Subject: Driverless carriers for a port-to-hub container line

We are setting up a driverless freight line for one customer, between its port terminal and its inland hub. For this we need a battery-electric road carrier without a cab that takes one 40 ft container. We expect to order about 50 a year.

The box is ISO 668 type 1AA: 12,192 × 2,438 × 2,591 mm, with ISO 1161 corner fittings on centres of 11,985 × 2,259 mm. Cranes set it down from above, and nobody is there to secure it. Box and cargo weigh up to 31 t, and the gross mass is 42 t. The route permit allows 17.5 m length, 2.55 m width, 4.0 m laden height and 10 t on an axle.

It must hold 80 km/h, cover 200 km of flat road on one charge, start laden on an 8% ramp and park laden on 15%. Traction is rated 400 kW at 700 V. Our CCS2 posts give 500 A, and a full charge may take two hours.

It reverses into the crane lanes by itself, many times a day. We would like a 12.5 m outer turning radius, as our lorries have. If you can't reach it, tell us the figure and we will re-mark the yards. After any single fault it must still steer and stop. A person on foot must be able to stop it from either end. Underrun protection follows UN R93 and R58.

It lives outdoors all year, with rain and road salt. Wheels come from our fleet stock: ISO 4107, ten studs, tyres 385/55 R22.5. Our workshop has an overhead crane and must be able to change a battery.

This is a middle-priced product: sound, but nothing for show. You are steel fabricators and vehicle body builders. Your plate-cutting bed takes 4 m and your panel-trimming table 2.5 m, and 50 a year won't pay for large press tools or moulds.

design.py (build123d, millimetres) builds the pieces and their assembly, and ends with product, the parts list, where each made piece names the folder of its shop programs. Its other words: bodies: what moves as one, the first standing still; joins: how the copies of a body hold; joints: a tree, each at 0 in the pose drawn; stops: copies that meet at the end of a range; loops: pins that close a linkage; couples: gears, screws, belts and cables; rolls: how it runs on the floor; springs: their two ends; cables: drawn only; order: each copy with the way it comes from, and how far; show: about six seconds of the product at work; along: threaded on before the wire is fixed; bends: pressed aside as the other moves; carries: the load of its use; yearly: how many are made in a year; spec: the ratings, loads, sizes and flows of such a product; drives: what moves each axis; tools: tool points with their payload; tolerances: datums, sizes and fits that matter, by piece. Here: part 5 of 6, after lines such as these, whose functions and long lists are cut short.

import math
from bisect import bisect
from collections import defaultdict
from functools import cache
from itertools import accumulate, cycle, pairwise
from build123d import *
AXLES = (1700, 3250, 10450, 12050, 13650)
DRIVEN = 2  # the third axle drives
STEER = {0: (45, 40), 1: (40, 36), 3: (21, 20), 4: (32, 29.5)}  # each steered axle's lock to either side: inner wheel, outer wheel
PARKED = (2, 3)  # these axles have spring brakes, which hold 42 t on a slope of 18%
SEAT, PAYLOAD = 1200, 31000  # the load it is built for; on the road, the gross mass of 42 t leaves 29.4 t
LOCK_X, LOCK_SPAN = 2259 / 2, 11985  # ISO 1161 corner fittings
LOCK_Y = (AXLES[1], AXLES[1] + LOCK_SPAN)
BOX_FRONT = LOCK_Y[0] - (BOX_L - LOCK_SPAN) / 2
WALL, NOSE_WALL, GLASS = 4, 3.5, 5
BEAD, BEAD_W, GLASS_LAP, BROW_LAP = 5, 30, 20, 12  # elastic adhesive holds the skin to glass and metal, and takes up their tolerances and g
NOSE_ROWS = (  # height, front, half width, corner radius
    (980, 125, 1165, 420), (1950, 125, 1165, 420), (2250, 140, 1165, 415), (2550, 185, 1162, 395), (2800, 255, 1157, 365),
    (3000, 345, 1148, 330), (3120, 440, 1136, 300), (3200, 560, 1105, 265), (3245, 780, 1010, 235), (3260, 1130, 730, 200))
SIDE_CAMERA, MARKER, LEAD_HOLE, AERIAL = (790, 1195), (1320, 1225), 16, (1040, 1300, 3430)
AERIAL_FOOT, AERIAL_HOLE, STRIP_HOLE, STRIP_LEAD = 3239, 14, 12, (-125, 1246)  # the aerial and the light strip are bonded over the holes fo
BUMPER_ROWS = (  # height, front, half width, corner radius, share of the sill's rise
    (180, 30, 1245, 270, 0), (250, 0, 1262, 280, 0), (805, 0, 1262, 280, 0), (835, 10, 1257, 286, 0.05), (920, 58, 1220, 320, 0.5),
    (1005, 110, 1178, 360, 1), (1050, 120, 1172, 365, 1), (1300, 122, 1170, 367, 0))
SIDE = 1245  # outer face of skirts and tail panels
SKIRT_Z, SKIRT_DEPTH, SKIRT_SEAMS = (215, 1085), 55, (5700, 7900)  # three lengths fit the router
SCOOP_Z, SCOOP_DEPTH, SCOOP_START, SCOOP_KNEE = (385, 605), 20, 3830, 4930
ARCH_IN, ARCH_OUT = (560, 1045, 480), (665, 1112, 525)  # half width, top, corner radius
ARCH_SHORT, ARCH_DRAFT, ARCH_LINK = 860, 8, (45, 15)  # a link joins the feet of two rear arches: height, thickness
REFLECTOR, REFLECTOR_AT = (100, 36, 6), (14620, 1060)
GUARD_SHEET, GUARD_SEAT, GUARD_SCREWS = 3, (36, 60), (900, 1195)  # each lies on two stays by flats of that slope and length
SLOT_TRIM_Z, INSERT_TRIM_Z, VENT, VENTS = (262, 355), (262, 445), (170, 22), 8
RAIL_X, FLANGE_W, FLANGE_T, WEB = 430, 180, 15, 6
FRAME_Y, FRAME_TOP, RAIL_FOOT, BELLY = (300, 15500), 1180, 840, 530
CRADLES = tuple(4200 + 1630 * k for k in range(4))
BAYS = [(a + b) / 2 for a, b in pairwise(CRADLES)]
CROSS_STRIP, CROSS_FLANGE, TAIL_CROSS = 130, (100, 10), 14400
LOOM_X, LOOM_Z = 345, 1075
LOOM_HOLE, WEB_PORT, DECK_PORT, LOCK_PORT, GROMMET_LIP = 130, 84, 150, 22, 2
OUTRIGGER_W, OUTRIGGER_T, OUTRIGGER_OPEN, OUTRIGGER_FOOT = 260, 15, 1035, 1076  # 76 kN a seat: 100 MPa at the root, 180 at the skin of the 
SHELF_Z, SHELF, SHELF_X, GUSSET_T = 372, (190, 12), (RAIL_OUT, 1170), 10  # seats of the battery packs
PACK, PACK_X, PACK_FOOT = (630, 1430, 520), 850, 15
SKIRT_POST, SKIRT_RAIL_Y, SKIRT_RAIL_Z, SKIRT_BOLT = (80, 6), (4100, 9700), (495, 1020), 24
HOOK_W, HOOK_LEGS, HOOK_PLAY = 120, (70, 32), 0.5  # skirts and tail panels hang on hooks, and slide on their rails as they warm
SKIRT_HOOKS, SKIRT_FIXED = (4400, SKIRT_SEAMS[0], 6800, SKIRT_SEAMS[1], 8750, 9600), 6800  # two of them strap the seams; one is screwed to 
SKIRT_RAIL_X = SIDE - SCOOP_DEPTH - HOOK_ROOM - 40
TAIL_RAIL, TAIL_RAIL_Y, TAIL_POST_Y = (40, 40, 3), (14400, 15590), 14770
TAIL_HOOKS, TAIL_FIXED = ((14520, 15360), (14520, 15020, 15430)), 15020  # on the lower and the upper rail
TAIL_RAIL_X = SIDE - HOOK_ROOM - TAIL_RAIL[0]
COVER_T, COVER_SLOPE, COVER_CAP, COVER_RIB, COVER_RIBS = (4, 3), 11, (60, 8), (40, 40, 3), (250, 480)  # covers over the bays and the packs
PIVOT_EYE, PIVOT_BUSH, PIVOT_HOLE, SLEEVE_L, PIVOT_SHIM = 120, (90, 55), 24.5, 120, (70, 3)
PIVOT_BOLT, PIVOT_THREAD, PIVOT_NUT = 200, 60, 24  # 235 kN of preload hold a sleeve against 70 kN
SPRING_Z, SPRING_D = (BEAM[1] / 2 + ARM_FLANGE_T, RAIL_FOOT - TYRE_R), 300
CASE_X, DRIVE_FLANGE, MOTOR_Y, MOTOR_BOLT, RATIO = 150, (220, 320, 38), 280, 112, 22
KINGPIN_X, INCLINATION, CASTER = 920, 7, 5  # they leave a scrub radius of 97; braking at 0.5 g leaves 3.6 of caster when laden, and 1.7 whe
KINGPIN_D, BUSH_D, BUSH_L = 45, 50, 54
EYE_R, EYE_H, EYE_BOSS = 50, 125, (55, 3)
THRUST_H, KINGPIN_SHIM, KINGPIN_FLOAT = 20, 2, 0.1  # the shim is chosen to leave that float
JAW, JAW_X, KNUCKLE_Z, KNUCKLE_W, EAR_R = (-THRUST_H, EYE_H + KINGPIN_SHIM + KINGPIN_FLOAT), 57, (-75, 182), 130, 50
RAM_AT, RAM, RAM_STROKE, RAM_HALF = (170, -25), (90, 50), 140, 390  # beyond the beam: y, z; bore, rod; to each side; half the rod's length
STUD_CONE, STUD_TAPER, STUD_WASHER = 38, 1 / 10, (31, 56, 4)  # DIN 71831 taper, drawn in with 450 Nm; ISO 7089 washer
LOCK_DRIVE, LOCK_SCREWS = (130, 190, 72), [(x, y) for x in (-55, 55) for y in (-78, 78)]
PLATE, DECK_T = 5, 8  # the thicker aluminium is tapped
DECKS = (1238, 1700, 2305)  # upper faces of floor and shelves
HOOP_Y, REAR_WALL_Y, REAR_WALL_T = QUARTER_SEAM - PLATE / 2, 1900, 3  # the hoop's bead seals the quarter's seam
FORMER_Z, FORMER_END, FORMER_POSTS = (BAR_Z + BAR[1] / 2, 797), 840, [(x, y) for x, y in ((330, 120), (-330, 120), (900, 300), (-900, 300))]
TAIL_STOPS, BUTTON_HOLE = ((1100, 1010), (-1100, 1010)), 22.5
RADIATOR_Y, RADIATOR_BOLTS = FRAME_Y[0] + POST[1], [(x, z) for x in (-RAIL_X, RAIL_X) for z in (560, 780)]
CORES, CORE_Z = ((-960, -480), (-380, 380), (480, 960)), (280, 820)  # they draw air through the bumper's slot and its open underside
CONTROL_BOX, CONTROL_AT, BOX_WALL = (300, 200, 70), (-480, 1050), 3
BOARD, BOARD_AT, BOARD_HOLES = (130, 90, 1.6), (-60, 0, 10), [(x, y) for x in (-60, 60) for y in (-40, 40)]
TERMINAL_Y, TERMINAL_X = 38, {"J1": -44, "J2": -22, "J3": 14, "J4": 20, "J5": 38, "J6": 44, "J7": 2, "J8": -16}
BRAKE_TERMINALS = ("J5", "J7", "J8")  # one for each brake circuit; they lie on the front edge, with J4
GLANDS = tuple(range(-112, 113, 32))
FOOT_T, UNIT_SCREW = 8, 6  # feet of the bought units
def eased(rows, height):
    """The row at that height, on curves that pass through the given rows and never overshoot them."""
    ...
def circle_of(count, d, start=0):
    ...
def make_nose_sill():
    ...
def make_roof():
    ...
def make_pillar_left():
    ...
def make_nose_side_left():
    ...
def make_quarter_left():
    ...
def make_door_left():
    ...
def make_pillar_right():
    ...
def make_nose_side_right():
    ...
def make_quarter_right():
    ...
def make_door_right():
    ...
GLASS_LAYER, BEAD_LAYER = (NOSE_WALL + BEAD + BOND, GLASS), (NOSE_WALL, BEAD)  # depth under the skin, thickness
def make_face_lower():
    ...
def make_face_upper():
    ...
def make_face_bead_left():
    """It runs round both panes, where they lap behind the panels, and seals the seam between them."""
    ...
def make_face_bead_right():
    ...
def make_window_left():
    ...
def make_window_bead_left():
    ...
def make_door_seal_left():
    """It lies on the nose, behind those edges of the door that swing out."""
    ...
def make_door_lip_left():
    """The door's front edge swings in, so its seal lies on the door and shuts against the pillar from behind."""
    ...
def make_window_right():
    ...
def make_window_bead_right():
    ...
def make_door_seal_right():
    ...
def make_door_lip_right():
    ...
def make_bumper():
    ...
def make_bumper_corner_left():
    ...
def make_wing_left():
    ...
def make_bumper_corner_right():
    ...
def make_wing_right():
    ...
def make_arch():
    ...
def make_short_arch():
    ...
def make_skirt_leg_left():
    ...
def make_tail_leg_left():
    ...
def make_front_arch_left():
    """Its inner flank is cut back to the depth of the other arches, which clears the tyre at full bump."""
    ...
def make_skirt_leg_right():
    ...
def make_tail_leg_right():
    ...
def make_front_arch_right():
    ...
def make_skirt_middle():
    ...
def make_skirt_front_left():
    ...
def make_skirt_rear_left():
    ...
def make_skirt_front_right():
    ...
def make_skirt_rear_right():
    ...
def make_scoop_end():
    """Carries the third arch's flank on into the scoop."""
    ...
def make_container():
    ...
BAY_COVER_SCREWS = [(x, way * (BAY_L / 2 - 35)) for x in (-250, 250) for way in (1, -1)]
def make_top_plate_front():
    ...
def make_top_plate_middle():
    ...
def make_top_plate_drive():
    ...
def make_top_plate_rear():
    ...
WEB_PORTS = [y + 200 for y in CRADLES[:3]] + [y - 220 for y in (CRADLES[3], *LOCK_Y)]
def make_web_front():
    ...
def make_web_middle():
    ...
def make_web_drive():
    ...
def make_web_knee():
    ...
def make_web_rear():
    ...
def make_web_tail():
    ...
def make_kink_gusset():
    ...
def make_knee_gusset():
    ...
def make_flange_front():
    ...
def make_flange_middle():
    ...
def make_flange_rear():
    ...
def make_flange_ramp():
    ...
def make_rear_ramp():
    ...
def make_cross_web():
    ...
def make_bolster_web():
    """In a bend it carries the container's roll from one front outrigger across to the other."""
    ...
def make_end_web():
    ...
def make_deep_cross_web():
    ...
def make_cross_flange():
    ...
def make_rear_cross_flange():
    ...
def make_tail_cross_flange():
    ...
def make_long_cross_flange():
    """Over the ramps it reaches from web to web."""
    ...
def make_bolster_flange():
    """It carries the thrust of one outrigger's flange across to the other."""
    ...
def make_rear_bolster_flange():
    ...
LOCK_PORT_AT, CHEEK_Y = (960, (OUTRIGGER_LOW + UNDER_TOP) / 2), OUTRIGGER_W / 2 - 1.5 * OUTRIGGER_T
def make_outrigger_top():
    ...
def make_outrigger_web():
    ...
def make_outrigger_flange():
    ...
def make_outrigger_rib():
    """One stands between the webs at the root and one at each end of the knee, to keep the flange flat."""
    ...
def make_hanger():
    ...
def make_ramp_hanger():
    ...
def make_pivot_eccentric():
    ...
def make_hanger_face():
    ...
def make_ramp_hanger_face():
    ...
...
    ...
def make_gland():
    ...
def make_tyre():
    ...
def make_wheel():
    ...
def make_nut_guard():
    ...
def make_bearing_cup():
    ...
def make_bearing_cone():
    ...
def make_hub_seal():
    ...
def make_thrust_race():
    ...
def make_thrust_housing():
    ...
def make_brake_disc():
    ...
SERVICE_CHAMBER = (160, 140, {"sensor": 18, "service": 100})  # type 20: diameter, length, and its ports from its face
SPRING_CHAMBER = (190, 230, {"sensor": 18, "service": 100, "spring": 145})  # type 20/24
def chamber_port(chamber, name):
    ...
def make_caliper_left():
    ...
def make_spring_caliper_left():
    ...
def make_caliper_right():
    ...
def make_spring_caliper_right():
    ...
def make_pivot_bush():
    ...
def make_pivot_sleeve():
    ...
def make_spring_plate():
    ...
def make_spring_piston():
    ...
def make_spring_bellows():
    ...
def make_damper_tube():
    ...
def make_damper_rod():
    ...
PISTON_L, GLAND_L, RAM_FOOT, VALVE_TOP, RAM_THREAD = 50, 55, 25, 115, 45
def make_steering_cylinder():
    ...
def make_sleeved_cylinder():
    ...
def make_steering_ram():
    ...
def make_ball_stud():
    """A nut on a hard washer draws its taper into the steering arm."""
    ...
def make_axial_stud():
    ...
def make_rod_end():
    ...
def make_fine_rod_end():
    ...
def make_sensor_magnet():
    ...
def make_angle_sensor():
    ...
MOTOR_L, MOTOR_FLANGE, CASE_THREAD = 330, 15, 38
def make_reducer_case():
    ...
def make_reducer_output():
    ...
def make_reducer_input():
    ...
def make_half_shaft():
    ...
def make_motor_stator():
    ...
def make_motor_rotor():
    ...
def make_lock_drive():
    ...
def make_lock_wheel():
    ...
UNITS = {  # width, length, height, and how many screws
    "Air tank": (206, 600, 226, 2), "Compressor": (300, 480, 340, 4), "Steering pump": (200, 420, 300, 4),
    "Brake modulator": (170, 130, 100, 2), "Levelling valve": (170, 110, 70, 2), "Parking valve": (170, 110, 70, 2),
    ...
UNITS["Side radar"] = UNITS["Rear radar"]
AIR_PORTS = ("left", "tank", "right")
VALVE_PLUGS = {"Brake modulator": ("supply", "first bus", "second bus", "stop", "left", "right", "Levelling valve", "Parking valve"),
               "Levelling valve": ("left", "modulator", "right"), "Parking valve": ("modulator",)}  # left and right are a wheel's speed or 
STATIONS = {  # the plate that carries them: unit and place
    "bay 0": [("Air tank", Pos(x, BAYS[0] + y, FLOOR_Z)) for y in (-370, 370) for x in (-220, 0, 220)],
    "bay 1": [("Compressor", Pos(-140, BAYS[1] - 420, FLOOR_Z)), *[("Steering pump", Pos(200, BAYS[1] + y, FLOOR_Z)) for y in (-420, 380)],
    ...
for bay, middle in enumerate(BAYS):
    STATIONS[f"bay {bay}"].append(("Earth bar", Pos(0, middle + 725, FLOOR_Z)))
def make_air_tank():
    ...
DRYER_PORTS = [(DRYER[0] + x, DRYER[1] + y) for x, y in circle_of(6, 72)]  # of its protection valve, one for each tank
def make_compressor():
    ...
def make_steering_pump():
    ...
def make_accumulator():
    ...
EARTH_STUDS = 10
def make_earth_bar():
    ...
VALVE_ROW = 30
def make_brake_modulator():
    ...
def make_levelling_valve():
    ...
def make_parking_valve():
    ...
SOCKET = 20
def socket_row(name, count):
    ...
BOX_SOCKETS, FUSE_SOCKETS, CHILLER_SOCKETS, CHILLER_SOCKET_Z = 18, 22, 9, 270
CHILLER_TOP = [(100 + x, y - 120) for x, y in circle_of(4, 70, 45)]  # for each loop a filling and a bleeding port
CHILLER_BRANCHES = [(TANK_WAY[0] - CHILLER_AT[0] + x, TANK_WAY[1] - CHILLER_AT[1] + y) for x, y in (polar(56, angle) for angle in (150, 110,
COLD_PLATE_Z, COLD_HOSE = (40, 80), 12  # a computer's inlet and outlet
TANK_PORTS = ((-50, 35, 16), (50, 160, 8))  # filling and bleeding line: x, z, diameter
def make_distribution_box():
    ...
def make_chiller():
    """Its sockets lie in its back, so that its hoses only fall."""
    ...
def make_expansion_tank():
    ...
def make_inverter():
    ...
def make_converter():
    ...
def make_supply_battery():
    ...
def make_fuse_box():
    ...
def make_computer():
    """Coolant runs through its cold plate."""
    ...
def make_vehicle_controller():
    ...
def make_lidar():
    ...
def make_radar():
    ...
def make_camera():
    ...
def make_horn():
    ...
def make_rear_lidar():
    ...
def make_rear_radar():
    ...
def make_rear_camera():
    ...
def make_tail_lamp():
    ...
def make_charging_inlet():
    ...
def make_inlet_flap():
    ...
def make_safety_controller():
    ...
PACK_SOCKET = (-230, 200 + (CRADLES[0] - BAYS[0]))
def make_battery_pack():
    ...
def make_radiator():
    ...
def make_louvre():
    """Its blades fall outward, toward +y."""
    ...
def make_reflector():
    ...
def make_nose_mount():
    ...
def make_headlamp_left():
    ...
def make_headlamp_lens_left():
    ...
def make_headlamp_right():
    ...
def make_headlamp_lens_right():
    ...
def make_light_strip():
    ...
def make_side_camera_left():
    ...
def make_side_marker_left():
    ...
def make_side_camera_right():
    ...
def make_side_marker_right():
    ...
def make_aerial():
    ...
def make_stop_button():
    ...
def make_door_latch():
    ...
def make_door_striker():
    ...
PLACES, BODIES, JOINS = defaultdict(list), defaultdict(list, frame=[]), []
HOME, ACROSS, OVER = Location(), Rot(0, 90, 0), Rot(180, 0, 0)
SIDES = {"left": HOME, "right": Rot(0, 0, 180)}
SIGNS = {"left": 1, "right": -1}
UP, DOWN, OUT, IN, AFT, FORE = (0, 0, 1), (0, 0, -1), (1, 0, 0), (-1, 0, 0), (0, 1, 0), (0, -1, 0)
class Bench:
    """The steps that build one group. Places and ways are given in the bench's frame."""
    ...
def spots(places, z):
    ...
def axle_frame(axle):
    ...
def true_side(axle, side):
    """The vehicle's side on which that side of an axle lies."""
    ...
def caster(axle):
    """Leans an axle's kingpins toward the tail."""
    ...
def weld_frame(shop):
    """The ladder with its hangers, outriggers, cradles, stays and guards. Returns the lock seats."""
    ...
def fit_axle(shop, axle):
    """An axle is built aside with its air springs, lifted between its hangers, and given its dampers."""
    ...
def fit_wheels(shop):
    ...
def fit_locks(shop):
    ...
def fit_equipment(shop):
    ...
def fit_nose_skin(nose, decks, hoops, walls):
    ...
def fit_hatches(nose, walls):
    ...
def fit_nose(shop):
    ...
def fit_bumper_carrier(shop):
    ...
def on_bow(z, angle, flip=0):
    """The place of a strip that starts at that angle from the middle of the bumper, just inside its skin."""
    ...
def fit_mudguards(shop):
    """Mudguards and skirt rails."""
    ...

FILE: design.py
def fit_bumper(shop, formers):
    front = shop.aside()
    panels = [front.put("Bumper")]
    front.put("Slot trim", on_bow(SLOT_TRIM_Z, -SLOT_ANGLE), AFT, 100, glue=panels)
    inserts = [front.put("Corner insert", on_bow(INSERT_TRIM_Z, TRIM_ANGLE, flip) * Pos(-TRIM_TAB / 2, 0), AFT, 100, glue=panels) for flip in (0, 180)]
    shop.fit("bumper", front, FORE, 700)
    for (side, sign), insert in zip(SIGNS.items(), inserts):
        panels.append(shop.put(f"Bumper corner {side}", HOME, (sign, -0.4, 0), 200, glue=[panels[0], insert]))
        panels.append(shop.put(f"Wing {side}", HOME, (sign, 0, 0), 150, glue=panels[-1:]))
    for carrier, z in zip(formers, FORMER_Z):
        shop.pour("Former bead", Pos(0, 0, z), carrier, *panels)


def put_hook(bench, side, span, x, y, z, *panels):
    """A hook on the back of the panels, for a rail of that width whose inner face lies at x and whose middle at z."""
    place = Pos(0, y) * SIDES[side] * Pos(x + (span + HOOK_PLAY) / 2, 0, z + HOOK_HOLE) * OVER
    bench.put("Narrow hook" if span == SKIRT_RAILS[0][0] else "Wide hook", place, (-SIGNS[side], 0, 0), 100, glue=panels)


def hang(shop, name, group, sign, x, y, z):
    """Hangs a panel on its rails, and screws one hook to its rail."""
    shop.fit(name, group, path=[(0, 0, HOOK_LEGS[1] + 1), (sign * 200, 0, 0)])
    shop.screws("Bolt M8x16", [(sign * (x - WALL), y, z)], (-sign, 0, 0), 30)


def fit_side_panels(shop, side):
    sign, turn = SIGNS[side], SIDES[side]
    out, bench = (sign, 0, 0), shop.aside()
    skirts = [bench.put(f"Skirt front {side}")]
    skirts.append(bench.put("Skirt middle", Pos(0, (1 - sign) * sum(SKIRT_SEAMS) / 2) * turn, out, 100, glue=skirts[-1:]))
    skirts.append(bench.put(f"Skirt rear {side}", HOME, out, 100, glue=skirts[-1:]))
    bench.put(f"Skirt leg {side}", Pos(0, AXLES[DRIVEN]), out, 100, glue=skirts[-1:])
    bench.put("Scoop end", Pos(0, AXLES[DRIVEN] - ARCH_OUT[0] + WALL / 2) * turn * Pos(SIDE, 0, sum(SCOOP_Z) / 2), FORE, 100, glue=skirts[-1:])
    for size, z in zip(SKIRT_RAILS, SKIRT_RAIL_Z):
        for y in SKIRT_HOOKS:
            put_hook(bench, side, size[0], SKIRT_RAIL_X, y, z, *sorted({skirts[bisect(SKIRT_SEAMS, y + way)] for way in (-1, 1)}))
    hang(shop, f"skirt {side}", bench, sign, SKIRT_RAIL_X, SKIRT_FIXED, SKIRT_RAIL_Z[1])
    bench = shop.aside()
    tail = bench.put("Tail panel", Pos(sign * (SIDE - WALL / 2), 0))
    bench.put(f"Tail leg {side}", Pos(0, AXLES[-1]), out, 100, glue=[tail])
    bench.put("Reflector", Pos(sign * (SIDE + REFLECTOR[2] / 2), *REFLECTOR_AT), out, 30, glue=[tail])
    for hooks, z in zip(TAIL_HOOKS, TAIL_RAIL_Z):
        for y in hooks:
            put_hook(bench, side, TAIL_RAIL[0], TAIL_RAIL_X, y, z, tail)
    hang(shop, f"tail panel {side}", bench, sign, TAIL_RAIL_X, TAIL_FIXED, TAIL_RAIL_Z[1])


def fit_arches(shop, side):
    """Each of the two front arches, and the three rear ones as one, is bolted to its mudguards by brackets that are bonded into it."""
    sign, turn = SIGNS[side], SIDES[side]
    for axles in ((0,), (1,), range(DRIVEN, len(AXLES))):
        bench, arches, seats = shop.aside(), [], []
        for axle in axles:
            at = Pos(0, AXLES[axle])
            name, place = (f"Front arch {side}", at) if axle == 0 else ("Arch" if axle < DRIVEN else "Short arch", at * turn)
            arches.append(bench.put(name, place, (sign, 0, 0) if arches else None, 100))
            for seat in GUARD_SEATS + (GUARD_LEGS if axle < DRIVEN else []):
                seats.append(at * turn * guard_place(axle) * seat * Pos(*GUARD_HOLES[1], GUARD_SHEET))
                bench.at(seats[-1]).put("Arch bracket", Rot(0, 0, 90) * Pos(-BRACKET_HOLE[0], 0), FORE, 150, glue=arches[-1:])
        for (a, b), pair in zip(pairwise(axles), pairwise(arches)):
            middle = (AXLES[a] + AXLES[b]) / 2
            infill = bench.put("Arch infill", Pos(sign * (SIDE - WALL / 2), middle), (-sign, 0, 0), 150, glue=pair)
            bench.put("Arch link", Pos(sign * (SIDE + ARCH_LINK[1] / 2), middle), (sign, 0, 0), 60, glue=[infill])
        shop.fit(f"arch {axles[0] + 1} {side}", bench, (sign, 0, 0), 200)
        for seat in seats:
            shop.at(seat).screws("Bolt M8x20", [(0, 0, BRACKET_T)], UP, 30)


def fit_covers(shop):
    for y in BAYS:
        bench = shop.at(Pos(0, y, FRAME_TOP))
        bench.put("Bay cover", HOME, UP, 100)
        bench.screws("Bolt M8x16", spots(BAY_COVER_SCREWS, COVER_T[0]), UP, 30)
        for side, turn in SIDES.items():
            bench = shop.at(Pos(0, y) * turn * COVER_PLACE)
            lid = bench.aside()
            cover = lid.put("Pack cover")
            for x in COVER_RIBS:
                lid.put("Cover rib", Pos(x, -COVER_RIB_L / 2, -COVER_RIB[1] / 2) * Rot(-90, 0, 0), DOWN, 60, weld=[cover])
            bench.fit(f"cover {BAYS.index(y) + 1} {side}", lid, UP, 150)
            bench.screws("Bolt M8x16", spots(cover_screws(), COVER_T[1]), UP, 30)


def build_vehicle():
    shop = Bench()
    seats = weld_frame(shop)
    fit_equipment(shop)
    fit_locks(shop)
    fit_mudguards(shop)
    for axle in range(len(AXLES)):
        fit_axle(shop, axle)
    fit_bumper(shop, fit_bumper_carrier(shop))
    for side in SIDES:
        fit_side_panels(shop, side)
        fit_arches(shop, side)
    fit_covers(shop)
    fit_wheels(shop)
    carriers = fit_nose(shop)
    fit_nose_skin(shop, *carriers)
    fit_hatches(shop, carriers[2])
    shop.put("Container", Pos(0, BOX_FRONT, SEAT), UP, 200, rests=seats)
    return shop.steps


ORDER = build_vehicle()


def placed(name, piece):
    return [place * piece for place in PLACES[name]]


if __name__ == "__main__":
    assembly = Compound(children=[
        *placed("Flange front", make_flange_front()),  # Flange front
        *placed("Flange ramp", make_flange_ramp()),  # Flange ramp
        *placed("Flange middle", make_flange_middle()),  # Flange middle
        *placed("Rear ramp", make_rear_ramp()),  # Rear ramp
        *placed("Flange rear", make_flange_rear()),  # Flange rear
        *placed("Web front", make_web_front()),  # Web front
        *placed("Web middle", make_web_middle()),  # Web middle
        *placed("Web drive", make_web_drive()),  # Web drive
        *placed("Web knee", make_web_knee()),  # Web knee
        *placed("Web rear", make_web_rear()),  # Web rear
        *placed("Web tail", make_web_tail()),  # Web tail
        *placed("Kink gusset", make_kink_gusset()),  # Kink gusset
        *placed("Knee gusset", make_knee_gusset()),  # Knee gusset
        *placed("End web", make_end_web()),  # End web
        *placed("Cross web", make_cross_web()),  # Cross web
        *placed("Bolster web", make_bolster_web()),  # Bolster web
        *placed("Deep cross web", make_deep_cross_web()),  # Deep cross web
        *placed("Cross flange", make_cross_flange()),  # Cross flange
        *placed("Rear cross flange", make_rear_cross_flange()),  # Rear cross flange
        *placed("Tail cross flange", make_tail_cross_flange()),  # Tail cross flange
        *placed("Long cross flange", make_long_cross_flange()),  # Long cross flange
        *placed("Bolster flange", make_bolster_flange()),  # Bolster flange
        *placed("Rear bolster flange", make_rear_bolster_flange()),  # Rear bolster flange
        *placed("Tank floor", make_tank_floor()),  # Tank floor
        *placed("Pump floor", make_pump_floor()),  # Pump floor
        *placed("Inverter floor", make_inverter_floor()),  # Inverter floor
        *placed("Top plate front", make_top_plate_front()),  # Top plate front
        *placed("Top plate middle", make_top_plate_middle()),  # Top plate middle

        *placed("Top plate drive", make_top_plate_drive()),  # Top plate drive
        *placed("Top plate rear", make_top_plate_rear()),  # Top plate rear
        *placed("Hanger", make_hanger()),  # Hanger
        *placed("Hanger face", make_hanger_face()),  # Hanger face
        *placed("Ramp hanger", make_ramp_hanger()),  # Ramp hanger
        *placed("Ramp hanger face", make_ramp_hanger_face()),  # Ramp hanger face
        *placed("Damper bracket", make_damper_bracket()),  # Damper bracket
        *placed("Damper lug", make_damper_lug()),  # Damper lug
        *placed("Hanger brace", make_hanger_brace()),  # Hanger brace
        *placed("Guard post", make_guard_post()),  # Guard post
        *placed("Front guard", make_front_guard()),  # Front guard
        *placed("Rear guard", make_rear_guard()),  # Rear guard
        *placed("Guard strut", make_guard_strut()),  # Guard strut
        *placed("Rail stiffener", make_rail_stiffener()),  # Rail stiffener
        *placed("Outrigger web", make_outrigger_web()),  # Outrigger web
        *placed("Outrigger top", make_outrigger_top()),  # Outrigger top
        *placed("Outrigger flange", make_outrigger_flange()),  # Outrigger flange
        *placed("Outrigger rib", make_outrigger_rib()),  # Outrigger rib
        *placed("Lock seat", make_lock_seat()),  # Lock seat
        *placed("Tail rail", make_tail_rail()),  # Tail rail
        *placed("Cradle", make_cradle()),  # Cradle
        *placed("Pack seat", make_pack_seat()),  # Pack seat
        *placed("Seat gusset", make_seat_gusset()),  # Seat gusset
        *placed("Skirt post", make_skirt_post()),  # Skirt post
        *placed("Cradle cap", make_cradle_cap()),  # Cradle cap
        *placed("Mudguard stay", make_mudguard_stay()),  # Mudguard stay
        *placed("Rivet nut", make_rivet_nut()),  # Rivet nut
        *placed("Loom grommet", make_grommet(LOOM_HOLE, WEB)),  # Loom grommet
        *placed("Bolster grommet", make_grommet(LOOM_HOLE, OUTRIGGER_T)),  # Bolster grommet
        *placed("Rail grommet", make_grommet(WEB_PORT, WEB)),  # Rail grommet
        *placed("Lock grommet", make_grommet(LOCK_PORT, OUTRIGGER_T)),  # Lock grommet
        *placed("Air tank", make_air_tank()),  # Air tank
        *placed("Bolt M6x16", make_bolt(6, 16)),  # Bolt M6x16
        *placed("Compressor", make_compressor()),  # Compressor
        *placed("Steering pump", make_steering_pump()),  # Steering pump
        *placed("Brake modulator", make_brake_modulator()),  # Brake modulator
        *placed("Levelling valve", make_levelling_valve()),  # Levelling valve
        *placed("Parking valve", make_parking_valve()),  # Parking valve
        *placed("Accumulator", make_accumulator()),  # Accumulator
        *placed("Earth bar", make_earth_bar()),  # Earth bar
        *placed("Side radar", make_rear_radar()),  # Side radar
        *placed("Distribution box", make_distribution_box()),  # Distribution box
        *placed("Converter", make_converter()),  # Converter
        *placed("Inverter", make_inverter()),  # Inverter
        *placed("Bolt M6x10", make_bolt(6, 10)),  # Bolt M6x10
        *placed("Radiator", make_radiator()),  # Radiator
        *placed("Bolt M8x16", make_bolt(8, 16)),  # Bolt M8x16
        *placed("Battery pack", make_battery_pack()),  # Battery pack
        *placed("Bolt M12x30", make_bolt(12, 30)),  # Bolt M12x30
        *placed("Tail wall", make_tail_wall()),  # Tail wall
        *placed("Tail lamp", make_tail_lamp()),  # Tail lamp
        *placed("Charging inlet", make_charging_inlet()),  # Charging inlet
        *placed("Inlet flap", make_inlet_flap()),  # Inlet flap
        *placed("Rear lidar", make_rear_lidar()),  # Rear lidar
        *placed("Rear radar", make_rear_radar()),  # Rear radar
        *placed("Rear camera", make_rear_camera()),  # Rear camera
        *placed("Lock pin", make_lock_pin()),  # Lock pin
        *placed("Thin nut M36", make_nut(36, 55, 18)),  # Thin nut M36
        *placed("Lock drive", make_lock_drive()),  # Lock drive
        *placed("Lock wheel", make_lock_wheel()),  # Lock wheel
        *placed("Bolt M8x85", make_bolt(8, 85)),  # Bolt M8x85
        *placed("Mudguard", make_mudguard()),  # Mudguard
        *placed("Short mudguard", make_short_mudguard()),  # Short mudguard
        *placed("Lower skirt rail", make_lower_skirt_rail()),  # Lower skirt rail
        *placed("Bolt M8x20", make_bolt(8, 20)),  # Bolt M8x20
        *placed("Upper skirt rail", make_upper_skirt_rail()),  # Upper skirt rail
        *placed("Axle beam", make_axle_beam()),  # Axle beam
        *placed("Kingpin eye", make_kingpin_eye()),  # Kingpin eye
        *placed("Cylinder anchor", make_cylinder_anchor()),  # Cylinder anchor
        *placed("Suspension arm", make_suspension_arm()),  # Suspension arm
        *placed("Arm flange", make_arm_flange()),  # Arm flange
        *placed("Spring pad", make_spring_pad()),  # Spring pad
        *placed("Pivot eye", make_pivot_eye()),  # Pivot eye
        *placed("Pivot bush", make_pivot_bush()),  # Pivot bush
        *placed("Pivot sleeve", make_pivot_sleeve()),  # Pivot sleeve
        *placed("Knuckle", make_knuckle()),  # Knuckle
        *placed("Kingpin bush", make_kingpin_bush()),  # Kingpin bush
        *placed("Dowel", make_dowel()),  # Dowel
        *placed("Spindle", make_spindle()),  # Spindle
        *placed("Thrust housing", make_thrust_housing()),  # Thrust housing
        *placed("Thrust race", make_thrust_race()),  # Thrust race
        *placed("Kingpin shim", make_shim(KINGPIN_D + 0.5, 2 * EYE_R - 10, KINGPIN_SHIM)),  # Kingpin shim
        *placed("Kingpin", make_kingpin()),  # Kingpin
        *placed("Sensor magnet", make_sensor_magnet()),  # Sensor magnet
        *placed("Angle sensor", make_angle_sensor()),  # Angle sensor
        *placed("Steering arm left", make_steering_arm_left()),  # Steering arm left
        *placed("Steering arm right", make_steering_arm_right()),  # Steering arm right
        *placed("Bolt M24x70", make_bolt(24, 70)),  # Bolt M24x70
        *placed("Stud washer", make_shim(*STUD_WASHER)),  # Stud washer
        *placed("Stud nut", make_nut(30, 46, 24)),  # Stud nut
        *placed("Bolt M24x60", make_bolt(24, 60)),  # Bolt M24x60
        *placed("Grease nipple", make_grease_nipple()),  # Grease nipple
        *placed("Hub", make_hub()),  # Hub
        *placed("Bearing cup", make_bearing_cup()),  # Bearing cup
        *placed("Bearing cone", make_bearing_cone()),  # Bearing cone
        *placed("Hub seal", make_hub_seal()),  # Hub seal
        *placed("Brake disc", make_brake_disc()),  # Brake disc
        *placed("Wheel stud", make_wheel_stud()),  # Wheel stud
        *placed("Bearing spacer", make_bearing_spacer()),  # Bearing spacer
        *placed("Spindle nut", make_spindle_nut()),  # Spindle nut
        *placed("Cap ring", make_cap_ring()),  # Cap ring
        *placed("Caliper left", make_caliper_left()),  # Caliper left
        *placed("Hub cap", make_hub_cap()),  # Hub cap
        *placed("Bolt M12x20", make_bolt(12, 20)),  # Bolt M12x20
        *placed("Kingpin cap", make_kingpin_cap()),  # Kingpin cap
        *placed("Caliper right", make_caliper_right()),  # Caliper right
        *placed("Spring caliper left", make_spring_caliper_left()),  # Spring caliper left
        *placed("Spring caliper right", make_spring_caliper_right()),  # Spring caliper right
        *placed("Steering cylinder", make_steering_cylinder()),  # Steering cylinder
        *placed("Steering ram", make_steering_ram()),  # Steering ram
        *placed("Sleeved cylinder", make_sleeved_cylinder()),  # Sleeved cylinder
        *placed("Sleeved ram", make_steering_ram()),  # Sleeved ram
        *placed("Thin nut M24", make_nut(24, 36, 12)),  # Thin nut M24
        *placed("Tie rod", make_tie_rod()),  # Tie rod
        *placed("Rod end", make_rod_end()),  # Rod end
        *placed("Ball stud", make_ball_stud()),  # Ball stud
        *placed("Fine rod end", make_fine_rod_end()),  # Fine rod end
        *placed("Axial stud", make_axial_stud()),  # Axial stud
        *placed("Fine nut M24", make_nut(24, 36, 12)),  # Fine nut M24
        *placed("Spring plate", make_spring_plate()),  # Spring plate
        *placed("Spring piston", make_spring_piston()),  # Spring piston
        *placed("Spring bellows", make_spring_bellows()),  # Spring bellows
        *placed("Pivot shim", make_shim(PIVOT_HOLE + 0.5, *PIVOT_SHIM)),  # Pivot shim
        *placed("Pivot eccentric", make_pivot_eccentric()),  # Pivot eccentric
        *placed("Bolt M24x200", make_bolt(24, PIVOT_BOLT)),  # Bolt M24x200
        *placed("Lock nut M24", make_nut(24, 36, PIVOT_NUT)),  # Lock nut M24
        *placed("Damper tube", make_damper_tube()),  # Damper tube
        *placed("Damper rod", make_damper_rod()),  # Damper rod
        *placed("Damper pin", make_damper_pin()),  # Damper pin
        *placed("Wheel", make_wheel()),  # Wheel
        *placed("Tyre", make_tyre()),  # Tyre
        *placed("Nut guard", make_nut_guard()),  # Nut guard
        *placed("Wheel nut", make_wheel_nut()),  # Wheel nut
        *placed("Reducer case", make_reducer_case()),  # Reducer case
        *placed("Reducer output", make_reducer_output()),  # Reducer output
        *placed("Reducer input", make_reducer_input()),  # Reducer input
        *placed("Axle flange", make_axle_flange()),  # Axle flange
        *placed("Axle tube", make_axle_tube()),  # Axle tube
        *placed("Axle gusset", make_axle_gusset()),  # Axle gusset
        *placed("Axle end", make_axle_end()),  # Axle end
        *placed("Bolt M20x60", make_bolt(20, 60)),  # Bolt M20x60
        *placed("Bolt M20x70", make_bolt(20, 70)),  # Bolt M20x70
        *placed("Motor stator", make_motor_stator()),  # Motor stator
        *placed("Motor rotor", make_motor_rotor()),  # Motor rotor
        *placed("Bolt M12x40", make_bolt(12, 40)),  # Bolt M12x40
        *placed("Drive hub", make_drive_hub()),  # Drive hub
        *placed("Half shaft", make_half_shaft()),  # Half shaft
        *placed("Bolt M16x35", make_bolt(16, 35)),  # Bolt M16x35
        *placed("Lower former", make_lower_former()),  # Lower former
        *placed("Former post", make_former_post()),  # Former post
        *placed("Upper former", make_upper_former()),  # Upper former
        *placed("Radar", make_radar()),  # Radar
        *placed("Horn", make_horn()),  # Horn
        *placed("Headlamp left", make_headlamp_left()),  # Headlamp left
        *placed("Headlamp lens left", make_headlamp_lens_left()),  # Headlamp lens left
        *placed("Bolt M6x20", make_bolt(6, 20)),  # Bolt M6x20
        *placed("Headlamp right", make_headlamp_right()),  # Headlamp right
        *placed("Headlamp lens right", make_headlamp_lens_right()),  # Headlamp lens right
        *placed("Bumper", make_bumper()),  # Bumper
        *placed("Slot trim", make_slot_trim()),  # Slot trim
        *placed("Corner insert", make_corner_insert()),  # Corner insert
        *placed("Bumper corner left", make_bumper_corner_left()),  # Bumper corner left
        *placed("Wing left", make_wing_left()),  # Wing left
        *placed("Former bead", make_former_bead()),  # Former bead
        *placed("Skirt front left", make_skirt_front_left()),  # Skirt front left
        *placed("Skirt middle", make_skirt_middle()),  # Skirt middle
        *placed("Skirt rear left", make_skirt_rear_left()),  # Skirt rear left
        *placed("Tail panel", make_tail_panel()),  # Tail panel
        *placed("Scoop end", make_scoop_end()),  # Scoop end
        *placed("Reflector", make_reflector()),  # Reflector
        *placed("Narrow hook", make_narrow_hook()),  # Narrow hook
        *placed("Wide hook", make_wide_hook()),  # Wide hook
        *placed("Front arch left", make_front_arch_left()),  # Front arch left
        *placed("Arch", make_arch()),  # Arch
        *placed("Short arch", make_short_arch()),  # Short arch
        *placed("Skirt leg left", make_skirt_leg_left()),  # Skirt leg left
        *placed("Tail leg left", make_tail_leg_left()),  # Tail leg left
        *placed("Arch infill", make_arch_infill()),  # Arch infill
        *placed("Arch link", make_arch_link()),  # Arch link
        *placed("Arch bracket", make_arch_bracket()),  # Arch bracket
        *placed("Bumper corner right", make_bumper_corner_right()),  # Bumper corner right
        *placed("Wing right", make_wing_right()),  # Wing right
        *placed("Skirt front right", make_skirt_front_right()),  # Skirt front right
        *placed("Skirt rear right", make_skirt_rear_right()),  # Skirt rear right
        *placed("Front arch right", make_front_arch_right()),  # Front arch right
        *placed("Skirt leg right", make_skirt_leg_right()),  # Skirt leg right
        *placed("Tail leg right", make_tail_leg_right()),  # Tail leg right
        *placed("Bay cover", make_bay_cover()),  # Bay cover
        *placed("Pack cover", make_pack_cover()),  # Pack cover
        *placed("Cover rib", make_cover_rib()),  # Cover rib
        *placed("Nose mount", make_nose_mount()),  # Nose mount
        *placed("Nose floor", make_nose_floor()),  # Nose floor
        *placed("Floor beam", make_floor_beam()),  # Floor beam
        *placed("Lower post", make_lower_post()),  # Lower post
        *placed("Lower shelf", make_lower_shelf()),  # Lower shelf
        *placed("Upper post", make_upper_post()),  # Upper post
        *placed("Upper shelf", make_upper_shelf()),  # Upper shelf
        *placed("Hoop", make_hoop()),  # Hoop
        *placed("Hinge arm", make_hinge_arm()),  # Hinge arm
        *placed("Rear wall", make_rear_wall()),  # Rear wall
        *placed("Deck grommet", make_grommet(DECK_PORT, DECK_T)),  # Deck grommet
        *placed("Supply battery", make_supply_battery()),  # Supply battery
        *placed("Fuse box", make_fuse_box()),  # Fuse box
        *placed("Chiller", make_chiller()),  # Chiller
        *placed("Expansion tank", make_expansion_tank()),  # Expansion tank
        *placed("Computer", make_computer()),  # Computer
        *placed("Vehicle controller", make_vehicle_controller()),  # Vehicle controller
        *placed("Lidar", make_lidar()),  # Lidar
        *placed("Camera", make_camera()),  # Camera
        *placed("Control box", make_control_box()),  # Control box
        *placed("Cable gland", make_gland()),  # Cable gland
        *placed("Gland nut", make_nut(12, 15, 3)),  # Gland nut
        *placed("Stop board", make_stop_board()),  # Stop board
        *placed("Tapping screw", make_screw(2.9, 9.5, 5.5, 2.4, 2)),  # Tapping screw
        *placed("Safety controller", make_safety_controller()),  # Safety controller
        *placed("Lid gasket", make_lid_gasket()),  # Lid gasket
        *placed("Control lid", make_control_lid()),  # Control lid
        *placed("Stop button", make_stop_button()),  # Stop button
        *placed("Button nut", make_nut(22, 28, 6)),  # Button nut
        *placed("Door latch", make_door_latch()),  # Door latch
        *placed("Stop screw", make_screw(10, 12, STOP_HEAD, 10, 8)),  # Stop screw
        *placed("Roof", make_roof()),  # Roof
        *placed("Nose side left", make_nose_side_left()),  # Nose side left
        *placed("Quarter left", make_quarter_left()),  # Quarter left
        *placed("Pillar left", make_pillar_left()),  # Pillar left
        *placed("Window left", make_window_left()),  # Window left
        *placed("Door seal left", make_door_seal_left()),  # Door seal left
        *placed("Window bead left", make_window_bead_left()),  # Window bead left
        *placed("Side marker left", make_side_marker_left()),  # Side marker left
        *placed("Nose side right", make_nose_side_right()),  # Nose side right
        *placed("Quarter right", make_quarter_right()),  # Quarter right
        *placed("Pillar right", make_pillar_right()),  # Pillar right
        *placed("Window right", make_window_right()),  # Window right
        *placed("Door seal right", make_door_seal_right()),  # Door seal right
        *placed("Window bead right", make_window_bead_right()),  # Window bead right
        *placed("Side marker right", make_side_marker_right()),  # Side marker right
        *placed("Nose sill", make_nose_sill()),  # Nose sill
        *placed("Face lower", make_face_lower()),  # Face lower
        *placed("Face upper", make_face_upper()),  # Face upper
        *placed("Face bead left", make_face_bead_left()),  # Face bead left
        *placed("Face bead right", make_face_bead_right()),  # Face bead right
        *placed("Light strip", make_light_strip()),  # Light strip
        *placed("Aerial", make_aerial()),  # Aerial
        *placed("Hoop bead", make_hoop_bead()),  # Hoop bead
        *placed("Deck bead", make_deck_bead()),  # Deck bead
        *placed("Door left", make_door_left()),  # Door left
        *placed("Door rib", make_door_rib()),  # Door rib
        *placed("Door stile", make_door_stile()),  # Door stile
        *placed("Door head", make_door_head()),  # Door head
        *placed("Door foot", make_door_foot()),  # Door foot
        *placed("Door bead left", make_door_bead_left()),  # Door bead left
        *placed("Foot bead", make_foot_bead()),  # Foot bead
        *placed("Door lip left", make_door_lip_left()),  # Door lip left
        *placed("Door striker", make_door_striker()),  # Door striker
        *placed("Side camera left", make_side_camera_left()),  # Side camera left
        *placed("Hinge pin", make_hinge_pin()),  # Hinge pin
        *placed("Door right", make_door_right()),  # Door right
        *placed("Door bead right", make_door_bead_right()),  # Door bead right
        *placed("Door lip right", make_door_lip_right()),  # Door lip right
        *placed("Side camera right", make_side_camera_right()),  # Side camera right
        *placed("Rear hatch", make_rear_hatch()),  # Rear hatch
        *placed("Hatch gasket", make_hatch_gasket()),  # Hatch gasket
        *placed("Louvre", make_louvre()),  # Louvre
        *placed("Container", make_container()),  # Container
    ])


# ---- Cables and hoses
CABLES = []
ORANGE, BLACK, RED, EARTH, AIR, COOLANT = "orange rubber", "black rubber", "red rubber", "green rubber", "blue plastic", "dark grey rubber"
HV_LANES = [(LOOM_X + x, LOOM_Z + z) for z in (0, 26, -26) for x in (-26, 0, 22)]
LV_LANES = [(-LOOM_X + x, LOOM_Z + z) for z in range(-33, 34, 11) for x in range(-22, 34, 11)]
HOSE_LANES = [(x, z) for z in (1000, 1030, 970, 1060) for x in range(-126, 127, 28)]
RISERS = [(LOOM_WAY[0] + x, LOOM_WAY[1] + y) for y in range(-45, 46, 15) for x in range(-38, 39, 15)]
LANES = {"700 V": cycle(HV_LANES), "24 V": cycle(LV_LANES), "hoses": cycle(HOSE_LANES), "riser": cycle(RISERS)}


def cable(d, finish, *corners):
    """A cable along straight runs with round bends. A corner is a place on the frame, or a body and a place on it."""
    stops = [(c[0], Vector(c[1])) if isinstance(c[0], str) else ("frame", Vector(c)) for c in corners]
    stops = [stop for stop, before in zip(stops, [None, *stops]) if before is None or (stop[1] - before[1]).length > 1]
    through = []
    for k, ((body, a), (other, b)) in enumerate(pairwise(stops)):
        way, reach = (b - a).normalized(), min(4 * d, 0.45 * (b - a).length)
        ends = (body, a + way * (reach if k else 0)), (other, b - way * (reach if k < len(stops) - 2 else 0))
        through += [[name, [round(v, 1) for v in at], [round(v, 3) + 0 for v in way]] for name, at in ends]
    CABLES.append({"d": d, "finish": finish, "through": through})


def lengthwise(lane, start, end):
    """Joins two branches by a run along the frame; each branch leads from its terminal toward that run."""
    x, z = next(LANES[lane])
    return [*start, (x, start[-1][1], z), (x, end[-1][1], z), *reversed(end)]


def socket(name, copy, x=0, y=None, height=None, rise=120):
    """A lead's way up from a socket on a unit."""
    place, (_, length, high, *_) = PLACES[name][copy], UNITS[name]
    at = (place * Pos(x, length / 2 - 24 if y is None else y, high + SOCKET if height is None else height)).position
    return [tuple(at), (at.X, at.Y, at.Z + rise)]


def sockets(name, copy, count, rise=120):
    return cycle([socket(name, copy, x, rise=rise) for x in socket_row(name, count)])


def through_decks(start, end):
    """Joins two branches through the opening in the nose's decks."""
    x, y = next(LANES["riser"])
    return [*start, (x, y, start[-1][2]), (x, y, end[-1][2]), *reversed(end)]


def from_nose(start):
    """A branch from a unit in the nose down to the right-hand rail."""
    x, y = next(LANES["riser"])
    return [*start, (x, y, start[-1][2]), (x, y, LOOM_Z)]


def on_axle(axle, *corners):
    """A branch given about an axle; its corners may name their body first."""
    at = Bench(axle_frame(axle)).point
    return [(c[0], at(*c[1:])) if isinstance(c[0], str) else tuple(at(*c)) for c in corners]


def pack_port(sign, bay, offset=0, drop=0):
    """A branch from a pack through its rail: from the power socket, or from a fitting beside it."""
    y, top, beside = WEB_PORTS[bay] + offset, SHELF_Z + PACK[2], offset or drop
    x = sign * (PACK_X + PACK_SOCKET[0] + (90 if offset else -55 if drop else 0))
    return [(x, y, top + (0 if beside else 30)), (x, y, LOOM_Z - drop), (sign * 250, y, LOOM_Z - drop)]


def behind_tail(at):
    """A branch from the back of a unit on the tail wall, behind the guard's posts and up between the rails."""
    y, x, z = FRAME_Y[1] - 30, max(min(at.X, 200), -200), min(at.Z, 770)
    gap = (LOCK_Y[1] + OUTRIGGER_W / 2 + FRAME_Y[1] - CROSS_FLANGE[0]) / 2  # between the last two crossmembers' flanges
    return [tuple(at), (at.X, at.Y - 38, at.Z), (at.X, y, z), (x, y, z), (x, gap, z), (-200, gap, LOOM_Z)]


def behind_post(place):
    """A branch from a side radar, past the edge of its post and through the nearest port of its rail."""
    sign = math.copysign(1, place.position.X)
    x, y, z = place.position + Vector(0, sign * 30, 0)
    port, high = min(WEB_PORTS, key=lambda at: abs(at - y)), LOOM_Z + 25
    return [(x, y, z), (sign * 1130, y, z), (sign * 1000, y, 940), (sign * 1000, port, 940), (sign * 580, port, high), (sign * 250, port, high)]


def behind_bumper(*branch):
    """A branch from the bumper carrier, up past the front crossmember."""
    (x, y), front = LEAD_WAY, FRAME_Y[0]
    return [*branch, (x, y, branch[-1][2]), (x, y, 824), (x, front - 45, 824), (x, front - 45, 1010), (x, front + 150, 1010)]


def out_of_back(name, copy, x, z, run):
    """A lead's way out of a socket in a unit's back."""
    return [tuple((PLACES[name][copy] * Pos(x, UNITS[name][1] / 2 + SOCKET + reach, z)).position) for reach in (0, run)]


def chiller_branches():
    """A branch from each of the chiller's sockets down through the nose's floor."""
    for x, (across, along) in zip(socket_row("Chiller", CHILLER_SOCKETS), circle_of(CHILLER_SOCKETS, 90)):
        way = (CHILLER_WAY[0] + across, CHILLER_WAY[1] + along)
        yield [*out_of_back("Chiller", 0, x, CHILLER_SOCKET_Z, 160), (*way, DECKS[0] + 70), (*way, LOOM_Z + 30)]


def valve_branch(name, copy, ports, port, y, run):
    x = socket_row(name, len(ports))[ports.index(port)]
    return [tuple((PLACES[name][copy] * Pos(x, y, UNITS[name][2] + SOCKET + reach)).position) for reach in (0, run)]


def air_port(name, copy, port):
    return valve_branch(name, copy, AIR_PORTS, port, VALVE_ROW, 110)


def plug(name, copy, port):
    return valve_branch(name, copy, VALVE_PLUGS[name], port, -VALVE_ROW, 80)


WHEEL_LOOP, RAIL_CLIP, LINE_PITCH = (60, 430), (590, -310, 345), 20  # about an axle: y, z; x, y, z


def wheel_loop(axle, side, k, *start):
    """A branch from a wheel end: it rises in a free loop past the kingpin to the k-th clip beside the rail, and passes in under the rail."""
    sign, number, shift = SIGNS[side], axle + 1, LINE_PITCH * k
    carrier = f"axle {number}" if axle == DRIVEN else f"steer {number}" if side == "left" else f"knuckle {number}"
    (x, y, _), (along, top) = start[-1], WHEEL_LOOP
    loop = [*start, (x, y, top), (x, along, top)]
    clip, under, low = RAIL_CLIP
    return on_axle(axle, *((carrier, *(caster(axle) * Pos(sign * (KINGPIN_X + x), y, z)).position) for x, y, z in loop),
                   (sign * clip, under + shift, low), (sign * 190, under + shift, low))


AXLE_LOOP, PIVOT_CLIP = (-390, 0), (-560, 60)  # about an axle: y, z


def axle_loop(axle, *start):
    """A branch from an axle: clipped over its beam, it hangs in a loop to a clip near the pivots, where the axle hardly moves."""
    beam, x = f"axle {axle + 1}", start[-1][0]
    return on_axle(axle, *((beam, *at) for at in start), (beam, x, *AXLE_LOOP), (x, *PIVOT_CLIP), (x, PIVOT_CLIP[0], 470))


def header(x):
    return [(x, RADIATOR_Y + 70, CORE_Z[1]), (x, RADIATOR_Y + 70, 950)]


def inlet_lead(x, z):
    at = PLACES["Charging inlet"][0].position + Vector(x, 0, z)
    return [tuple(at), (at.X, FRAME_Y[1] - 130, at.Z)]


def lay_power(fuses, chiller):
    box = sockets("Distribution box", 0, BOX_SOCKETS, 200)
    for sign in (-1, 1):
        for bay in range(len(BAYS)):
            cable(22, ORANGE, *lengthwise("700 V", pack_port(sign, bay), next(box)))
    poles = [socket("Inverter", k, x, rise=180) for k in (0, 1) for x in socket_row("Inverter", 6)[:2]]
    for d, pole in [*((20, pole) for pole in poles), (26, inlet_lead(-15, 10)), (26, inlet_lead(15, 10))]:
        cable(d, ORANGE, *lengthwise("700 V", next(box), pole))
    users = [socket("Converter", k, socket_row("Converter", 3)[0], rise=180) for k in (0, 1)]
    for user in [*users, next(chiller), socket("Compressor", 0, -40, -120, 225, 200), *(socket("Steering pump", k, 0, -100, 195, 200) for k in (0, 1))]:
        cable(13, ORANGE, *lengthwise("700 V", next(box), user))
    for k, sign in enumerate(SIGNS.values()):
        top, x = 175, sign * (CASE_X + MOTOR_L / 2 - 50)
        for phase, port in enumerate(socket_row("Inverter", 6)[2:]):
            y, lane = MOTOR_Y - 45 + 30 * phase, sign * (90 - 22 * phase)
            motor = axle_loop(DRIVEN, (x, y, top), (x, y, top + 115), (lane, y, top + 115), (lane, -220, 260))
            cable(*((16, ORANGE) if phase < 3 else (8, BLACK)), *lengthwise("hoses", socket("Inverter", k, port, rise=200), motor))  # three phases and the resolver
    for k in range(3):
        battery = sockets("Supply battery", k, 2, 90)
        for finish in (RED, BLACK):
            cable(12, finish, *next(battery), *reversed(next(fuses)))
    for axle in range(len(AXLES)):
        cable(10, BLACK, *lengthwise("24 V", from_nose(next(fuses)), plug("Brake modulator", axle, "supply")))
    for finish, x in ((RED, -60), (BLACK, -30)):
        cable(8, finish, *lengthwise("24 V", from_nose(next(fuses)), header(x)))
    for k in (0, 1):
        for finish, x in zip((RED, BLACK), socket_row("Converter", 3)[1:]):
            cable(12, finish, *lengthwise("24 V", from_nose(next(fuses)), socket("Converter", k, x, rise=200)))


def lay_earths(chiller):
    """Each case with 700 V in it, the drive axle and the nose's rack have a strap to a stud of their own."""
    studs = [iter([socket("Earth bar", bay, x, 0, rise=350) for x in socket_row("Earth bar", EARTH_STUDS)]) for bay in range(len(BAYS))]
    straps = [(bay, pack_port(sign, bay, drop=22)) for sign in SIGNS.values() for bay in range(len(BAYS))]
    for bay in (1, 2):
        for name, place in STATIONS[f"bay {bay}"]:
            if name not in ("Accumulator", "Earth bar"):
                straps.append((bay, socket(name, PLACES[name].index(place), UNITS[name][0] / 2 - 12, UNITS[name][1] / 2 + 15, FOOT_T, 400)))
    straps.append((2, axle_loop(DRIVEN, (30, 0, 195), (30, 0, 240), (0, -220, 240))))
    straps += [(2, inlet_lead(-8, -18)), (0, next(chiller)), (0, from_nose([(*NOSE_EARTH, DECKS[0] + HEXAGON[6][1]), (*NOSE_EARTH, DECKS[0] + 90)]))]
    for bay, strap in straps:
        cable(8, EARTH, *lengthwise("hoses", strap, next(studs[bay])))


def lay_wheel_lines(axle, side):
    """Each chamber, air spring and sensor has a port of its own on its axle's valves."""
    sign, hand, chamber = SIGNS[side], true_side(axle, side), SPRING_CHAMBER if axle in PARKED else SERVICE_CHAMBER
    lines = {name: wheel_loop(axle, side, k, chamber_port(chamber, name)) for k, name in enumerate(chamber[2])}
    cable(6, BLACK, *plug("Brake modulator", axle, hand), *reversed(lines["sensor"]))
    cable(14, BLACK, *air_port("Brake modulator", axle, hand), *reversed(lines["service"]))
    if axle in PARKED:
        cable(14, BLACK, *lengthwise("hoses", air_port("Parking valve", PARKED.index(axle), hand), lines["spring"]))
    for d, finish, port, y in ((10, AIR, air_port, 0), (5, BLACK, plug, 15)):  # air spring, height sensor
        top = on_axle(axle, (sign * (RAIL_X - 120), y, SPRING_Z[1] - 14), (sign * 200, y, SPRING_Z[1] - 24), (sign * 150, y - 180, SPRING_Z[1] - 24))
        cable(d, finish, *port("Levelling valve", axle, hand), *reversed(top))

def lay_axle_lines(axle, controllers):
    circuit, parked = axle % len(BRAKE_TERMINALS), [("Parking valve", PARKED.index(axle))] if axle in PARKED else []
    tanks = {"Brake modulator": circuit, "Parking valve": 3, "Levelling valve": 4 if axle < DRIVEN else 5}
    for name, copy in (("Brake modulator", axle), ("Levelling valve", axle), *parked):
        cable(14, AIR, *lengthwise("hoses", tank_port(tanks[name]), air_port(name, copy, "tank")))
        if name in VALVE_PLUGS["Brake modulator"]:
            cable(7, BLACK, *lengthwise("24 V", plug("Brake modulator", axle, name), plug(name, copy, "modulator")))
    for ports, bus in zip(controllers, ("first bus", "second bus")):
        cable(7, BLACK, *lengthwise("24 V", from_nose(next(ports)), plug("Brake modulator", axle, bus)))
    for side in SIDES:
        lay_wheel_lines(axle, side)
    if axle in STEER:
        y, z = RAM_AT[0], RAM_AT[1] + VALVE_TOP
        oil = socket("Accumulator", circuit, 0, 0, UNITS["Accumulator"][2], 70), socket("Steering pump", circuit, 30, 120, UNITS["Steering pump"][2], 100)
        lines = [(16, "hoses", source) for source in oil] + [(6, "24 V", from_nose(next(ports))) for ports in controllers]  # pressure, return, the valve's two coils
        for x, (d, lane, source) in zip((-50, 50, -15, 15), lines):
            cable(d, BLACK, *lengthwise(lane, source, axle_loop(axle, (x, y, z), (x, y, z + 140), (x, -170, z + 140))))
        for k, (ports, across) in enumerate(zip(controllers, (-4, 4))):  # the angle sensor's two channels
            sensor = [(LEAN * Pos(-reach, across, KNUCKLE_Z[1] + 15)).position for reach in (45, 90)]
            way = wheel_loop(axle, "left", 3 + k / 2, *map(tuple, sensor))
            cable(6, BLACK, *lengthwise("24 V", from_nose(next(ports)), [*way, (*way[-1][:2], LOOM_Z - 30)]))


def tank_port(k):
    return socket("Air tank", k, 0, 0, UNITS["Air tank"][2] + 15, 130)


def lay_fluids(chiller):
    for k, (x, y) in enumerate(DRYER_PORTS):
        cable(14, AIR, *lengthwise("hoses", socket("Compressor", 0, x, y, UNITS["Compressor"][2] - 40 + SOCKET, 200), tank_port(k)))
    for (x, y), (k, (across, z, d)) in zip(CHILLER_TOP, [(k, port) for k in (1, 0) for port in TANK_PORTS]):
        tank, foot = out_of_back("Expansion tank", k, across, z, 110), socket("Chiller", 0, x, y)[0]
        cable(d, COOLANT, *tank, (*foot[:2], tank[-1][2]), foot)
    for (x, y), (place, z) in zip(CHILLER_BRANCHES, [(place, z) for place in PLACES["Computer"] for z in COLD_PLATE_Z]):
        port, foot = [tuple((place * Pos(0, -UNITS["Computer"][1] / 2 - SOCKET - run, z)).position) for run in (0, 110)], socket("Chiller", 0, x, y)[0]
        cable(COLD_HOSE, COOLANT, *port, (*foot[:2], port[-1][2]), foot)
    for k, sign in enumerate(SIGNS.values()):
        cable(16, BLACK, *socket("Steering pump", k, -30, 120, UNITS["Steering pump"][2], 170), *reversed(socket("Accumulator", k, 0, 0, UNITS["Accumulator"][2], 90)))
        motor = [axle_loop(DRIVEN, (sign * x, MOTOR_Y + 124, 0), (sign * x, MOTOR_Y + 280, 0), (sign * (x - 65), MOTOR_Y + 280, 245), (sign * (x - 65), -220, 245)) for x in (190, 230)]
        plate_ends = [socket("Inverter", k, x, -185, UNITS["Inverter"][2], 220) for x in (-60, 60)]
        cable(22, COOLANT, *lengthwise("hoses", next(chiller), pack_port(sign, 0, 23)))
        for y in CRADLES[1:-1]:
            gap = (CRADLES[1] - CRADLES[0] - PACK[1]) / 2
            cable(22, COOLANT, (sign * PACK_X, y - gap, 550), (sign * PACK_X, y + gap, 550))
        cable(22, COOLANT, *lengthwise("hoses", pack_port(sign, 2, 23), next(chiller)))
        cable(22, COOLANT, *lengthwise("hoses", next(chiller), header(sign * 140)))
        cable(22, COOLANT, *lengthwise("hoses", header(sign * 300), plate_ends[0]))
        cable(22, COOLANT, *lengthwise("hoses", plate_ends[1], motor[0]))
        cable(22, COOLANT, *lengthwise("hoses", motor[1], header(sign * 220)))


def in_control_box(*corners):
    return [(CONTROL_AT[0] + x, CONTROL_AT[1] + y, DECKS[1] + z) for x, y, z in corners]


def board_terminal(name):
    """A lead's way from a terminal of the stop board, up under the lid."""
    edge = -1 if name in ("J4", *BRAKE_TERMINALS) else 1
    x, y, z = BOARD_AT[0] + TERMINAL_X[name] - edge * 2.5, BOARD_AT[1] + edge * (TERMINAL_Y + 4.6), BOARD_AT[2] + BOARD[2] + 4
    return in_control_box((x, y, z), (x, y + edge * 18, z), (x, y + edge * 18, GLAND_Z))


def safety_terminal(x, y):
    return in_control_box((CONTROLLER_SCREWS[0][0] + x, y, BOARD_AT[2] + 40), (CONTROLLER_SCREWS[0][0] + x, y, CONTROL_BOX[2] - 8))


def through_gland(k, inner):
    wall = CONTROL_BOX[1] / 2
    return [*inner, *in_control_box((GLANDS[k], wall - 36, GLAND_Z), (GLANDS[k], wall + 90, GLAND_Z), (GLANDS[k], wall + 90, 170))]


def lay_stop_circuit(controller, fuses):
    cable(6, BLACK, *through_decks(next(fuses), through_gland(0, board_terminal("J1"))))
    users = [socket("Distribution box", 0, 0, -150, UNITS["Distribution box"][2], 200), *(plug("Brake modulator", k, "stop") for k in range(len(BRAKE_TERMINALS)))]
    for k, (name, user) in enumerate(zip(("J4", *BRAKE_TERMINALS), users), 1):
        cable(6, BLACK, *lengthwise("24 V", from_nose(through_gland(k, board_terminal(name))), user))
    for axle in range(len(BRAKE_TERMINALS), len(AXLES)):  # the run signal is looped on to a circuit's second modulator
        cable(6, BLACK, *lengthwise("24 V", *(plug("Brake modulator", k, "stop") for k in (axle - len(BRAKE_TERMINALS), axle))))
    cable(6, BLACK, *next(controller), *reversed(through_gland(5, safety_terminal(-25, 40))))
    for k, (sign, (x, z)) in enumerate(zip(SIGNS.values(), TAIL_STOPS)):
        button = (sign * STOP_AT[0], REAR_WALL_Y - 47, STOP_AT[1])
        lead = [button, (button[0], 1750, STOP_AT[1]), (sign * 600, 1600, 1640)]
        cable(6, BLACK, *through_decks(through_gland(6 + k, safety_terminal(25 * k, 40)), lead))
        cable(6, BLACK, *lengthwise("24 V", from_nose(lead), behind_tail(Vector(x, FRAME_Y[1] + DECK_T - 50, z))))
    for k, name in enumerate(("J1", "J2", "J3", "J6")):
        cable(4, BLACK, *board_terminal(name), *reversed(safety_terminal(-30, 20 - 15 * k)))


def lay_signals(controllers, fuses, chiller):
    computers, (controller, standby) = [sockets("Computer", k, 8, 110) for k in (0, 1)], controllers
    for d, user in (*((14, next(ports)) for ports in controllers), *((9, next(ports)) for ports in computers)):
        cable(d, BLACK, *through_decks(next(fuses), user))
    for first, second in ((controller, standby), *((ports, user) for ports in controllers for user in computers)):
        cable(6, BLACK, *next(first), *reversed(next(second)))
    for sign in SIGNS.values():
        for z, way in LATCH_SEATS:
            latch = (sign * (LATCH_AT[0] - 20), LATCH_AT[1], z + way * 40)
            cable(5, BLACK, *next(controller), (sign * 400, LATCH_AT[1], DECKS[1] + 260), (sign * 850, LATCH_AT[1], DECKS[1] + 260), (sign * 900, *latch[1:]), latch)
    watched = [pack_port(sign, bay, -23) for sign in SIGNS.values() for bay in range(len(BAYS))] + [inlet_lead(8, -18)]
    for k, user in enumerate(watched):  # the packs' monitors and the inlet's pilot
        cable(7, BLACK, *lengthwise("24 V", socket("Distribution box", 0, -60 - 25 * k, -150, UNITS["Distribution box"][2], 200), user))
    bus = [socket(name, k, 0, 12 - UNITS[name][1] / 2, UNITS[name][2], 220) for name in ("Inverter", "Converter") for k in (0, 1)]
    bus += [socket("Distribution box", 0, 100, -150, UNITS["Distribution box"][2], 200)]
    bus += [socket("Compressor", 0, -40, -60, 225, 200), *(socket("Steering pump", k, 0, -40, 195, 200) for k in (0, 1))]
    bus += [behind_tail(place.position) for place in PLACES["Tail lamp"]] + [header(0), next(chiller)]
    for sign in SIGNS.values():
        bus.append(behind_bumper((sign * (BUMPER_ROWS[1][2] - 150), 560, 690), (sign * 1010, 560, 690), (sign * 1010, 400, 690), (sign * 700, 400, 690), (sign * 700, 220, 690), (sign * 200, 220, 690)))
        x, z = sign * LOCK_PORT_AT[0], LOCK_PORT_AT[1]
        bus += [[(sign * (LOCK_X - LOCK_DRIVE[0] / 2), y, z), (x, y, z), (x, y - 150, z), (sign * 640, y - 150, z), (sign * 540, y - 220, LOOM_Z), (sign * 300, y - 220, LOOM_Z)] for y in LOCK_Y]
    for user in bus:
        cable(7, BLACK, *lengthwise("24 V", from_nose(next(controller)), user))
    seen_by = cycle(computers)
    for station in ("deck 2", "former", "posts", "tail wall"):
        for name, place in STATIONS[station]:
            if name.lower().endswith(("lidar", "radar", "camera")):
                back = [tuple((place * Pos(0, UNITS[name][1] / 2 + run, 30)).position) for run in (0, 70)]
                port = next(next(seen_by))
                if station == "deck 2":
                    cable(5, BLACK, *through_decks(port, back))
                elif station == "former":
                    cable(5, BLACK, *lengthwise("24 V", from_nose(port), behind_bumper(*back, (back[1][0] / 2, 215, back[1][2]))))
                else:
                    cable(5, BLACK, *lengthwise("24 V", from_nose(port), behind_post(place) if station == "posts" else behind_tail(place.position)))
    for side, sign in SIGNS.items():
        door, skin, low = f"door {side}", sign * (NOSE_ROWS[0][2] + 8), DECKS[0] + 60
        cable(5, BLACK, *through_decks(next(next(seen_by)), [(door, (skin, *SIDE_CAMERA)), (door, (sign * 1110, *SIDE_CAMERA)), (door, (sign * 1110, SIDE_CAMERA[0], low + 40)),
                                                           (door, (sign * 1100, 540, low + 40)), (door, (sign * 1010, 325, low + 40)), (sign * 960, 420, low), (sign * 960, 560, low), (sign * 600, 1150, low)]))
        cable(5, BLACK, *through_decks(next(controller), [(sign * NOSE_ROWS[0][2], *MARKER), (sign * 1100, *MARKER), (sign * 1080, 1300, low), (sign * 600, 1200, low)]))
    inner, (x, z) = sum(GLASS_LAYER) + 1, STRIP_LEAD
    for sign in SIGNS.values():  # the heaters in the glass
        cable(5, BLACK, *through_decks(next(controller), [(sign * (NOSE_ROWS[0][2] - inner), 960, DECKS[2] + 60), (sign * 700, 960, DECKS[2] + 60)]))
    cable(5, BLACK, *through_decks(next(controller), [(-150, eased(NOSE_ROWS, DECKS[2] + 60)[1] + inner + 2, DECKS[2] + 60), (-150, 600, DECKS[2] + 60)]))
    cable(5, BLACK, *through_decks(next(controller), [(x, NOSE_ROWS[0][1] + NOSE_WALL + BEAD + 2, z), (x, 190, z), (x, 300, 1290), (x, 1150, 1290)]))
    cable(5, BLACK, *through_decks(next(controller), [(*AERIAL[:2], AERIAL_FOOT), (*AERIAL[:2], 3150), (1000, AERIAL[1], 3050), (960, AERIAL[1], DECKS[2] + 100)]))
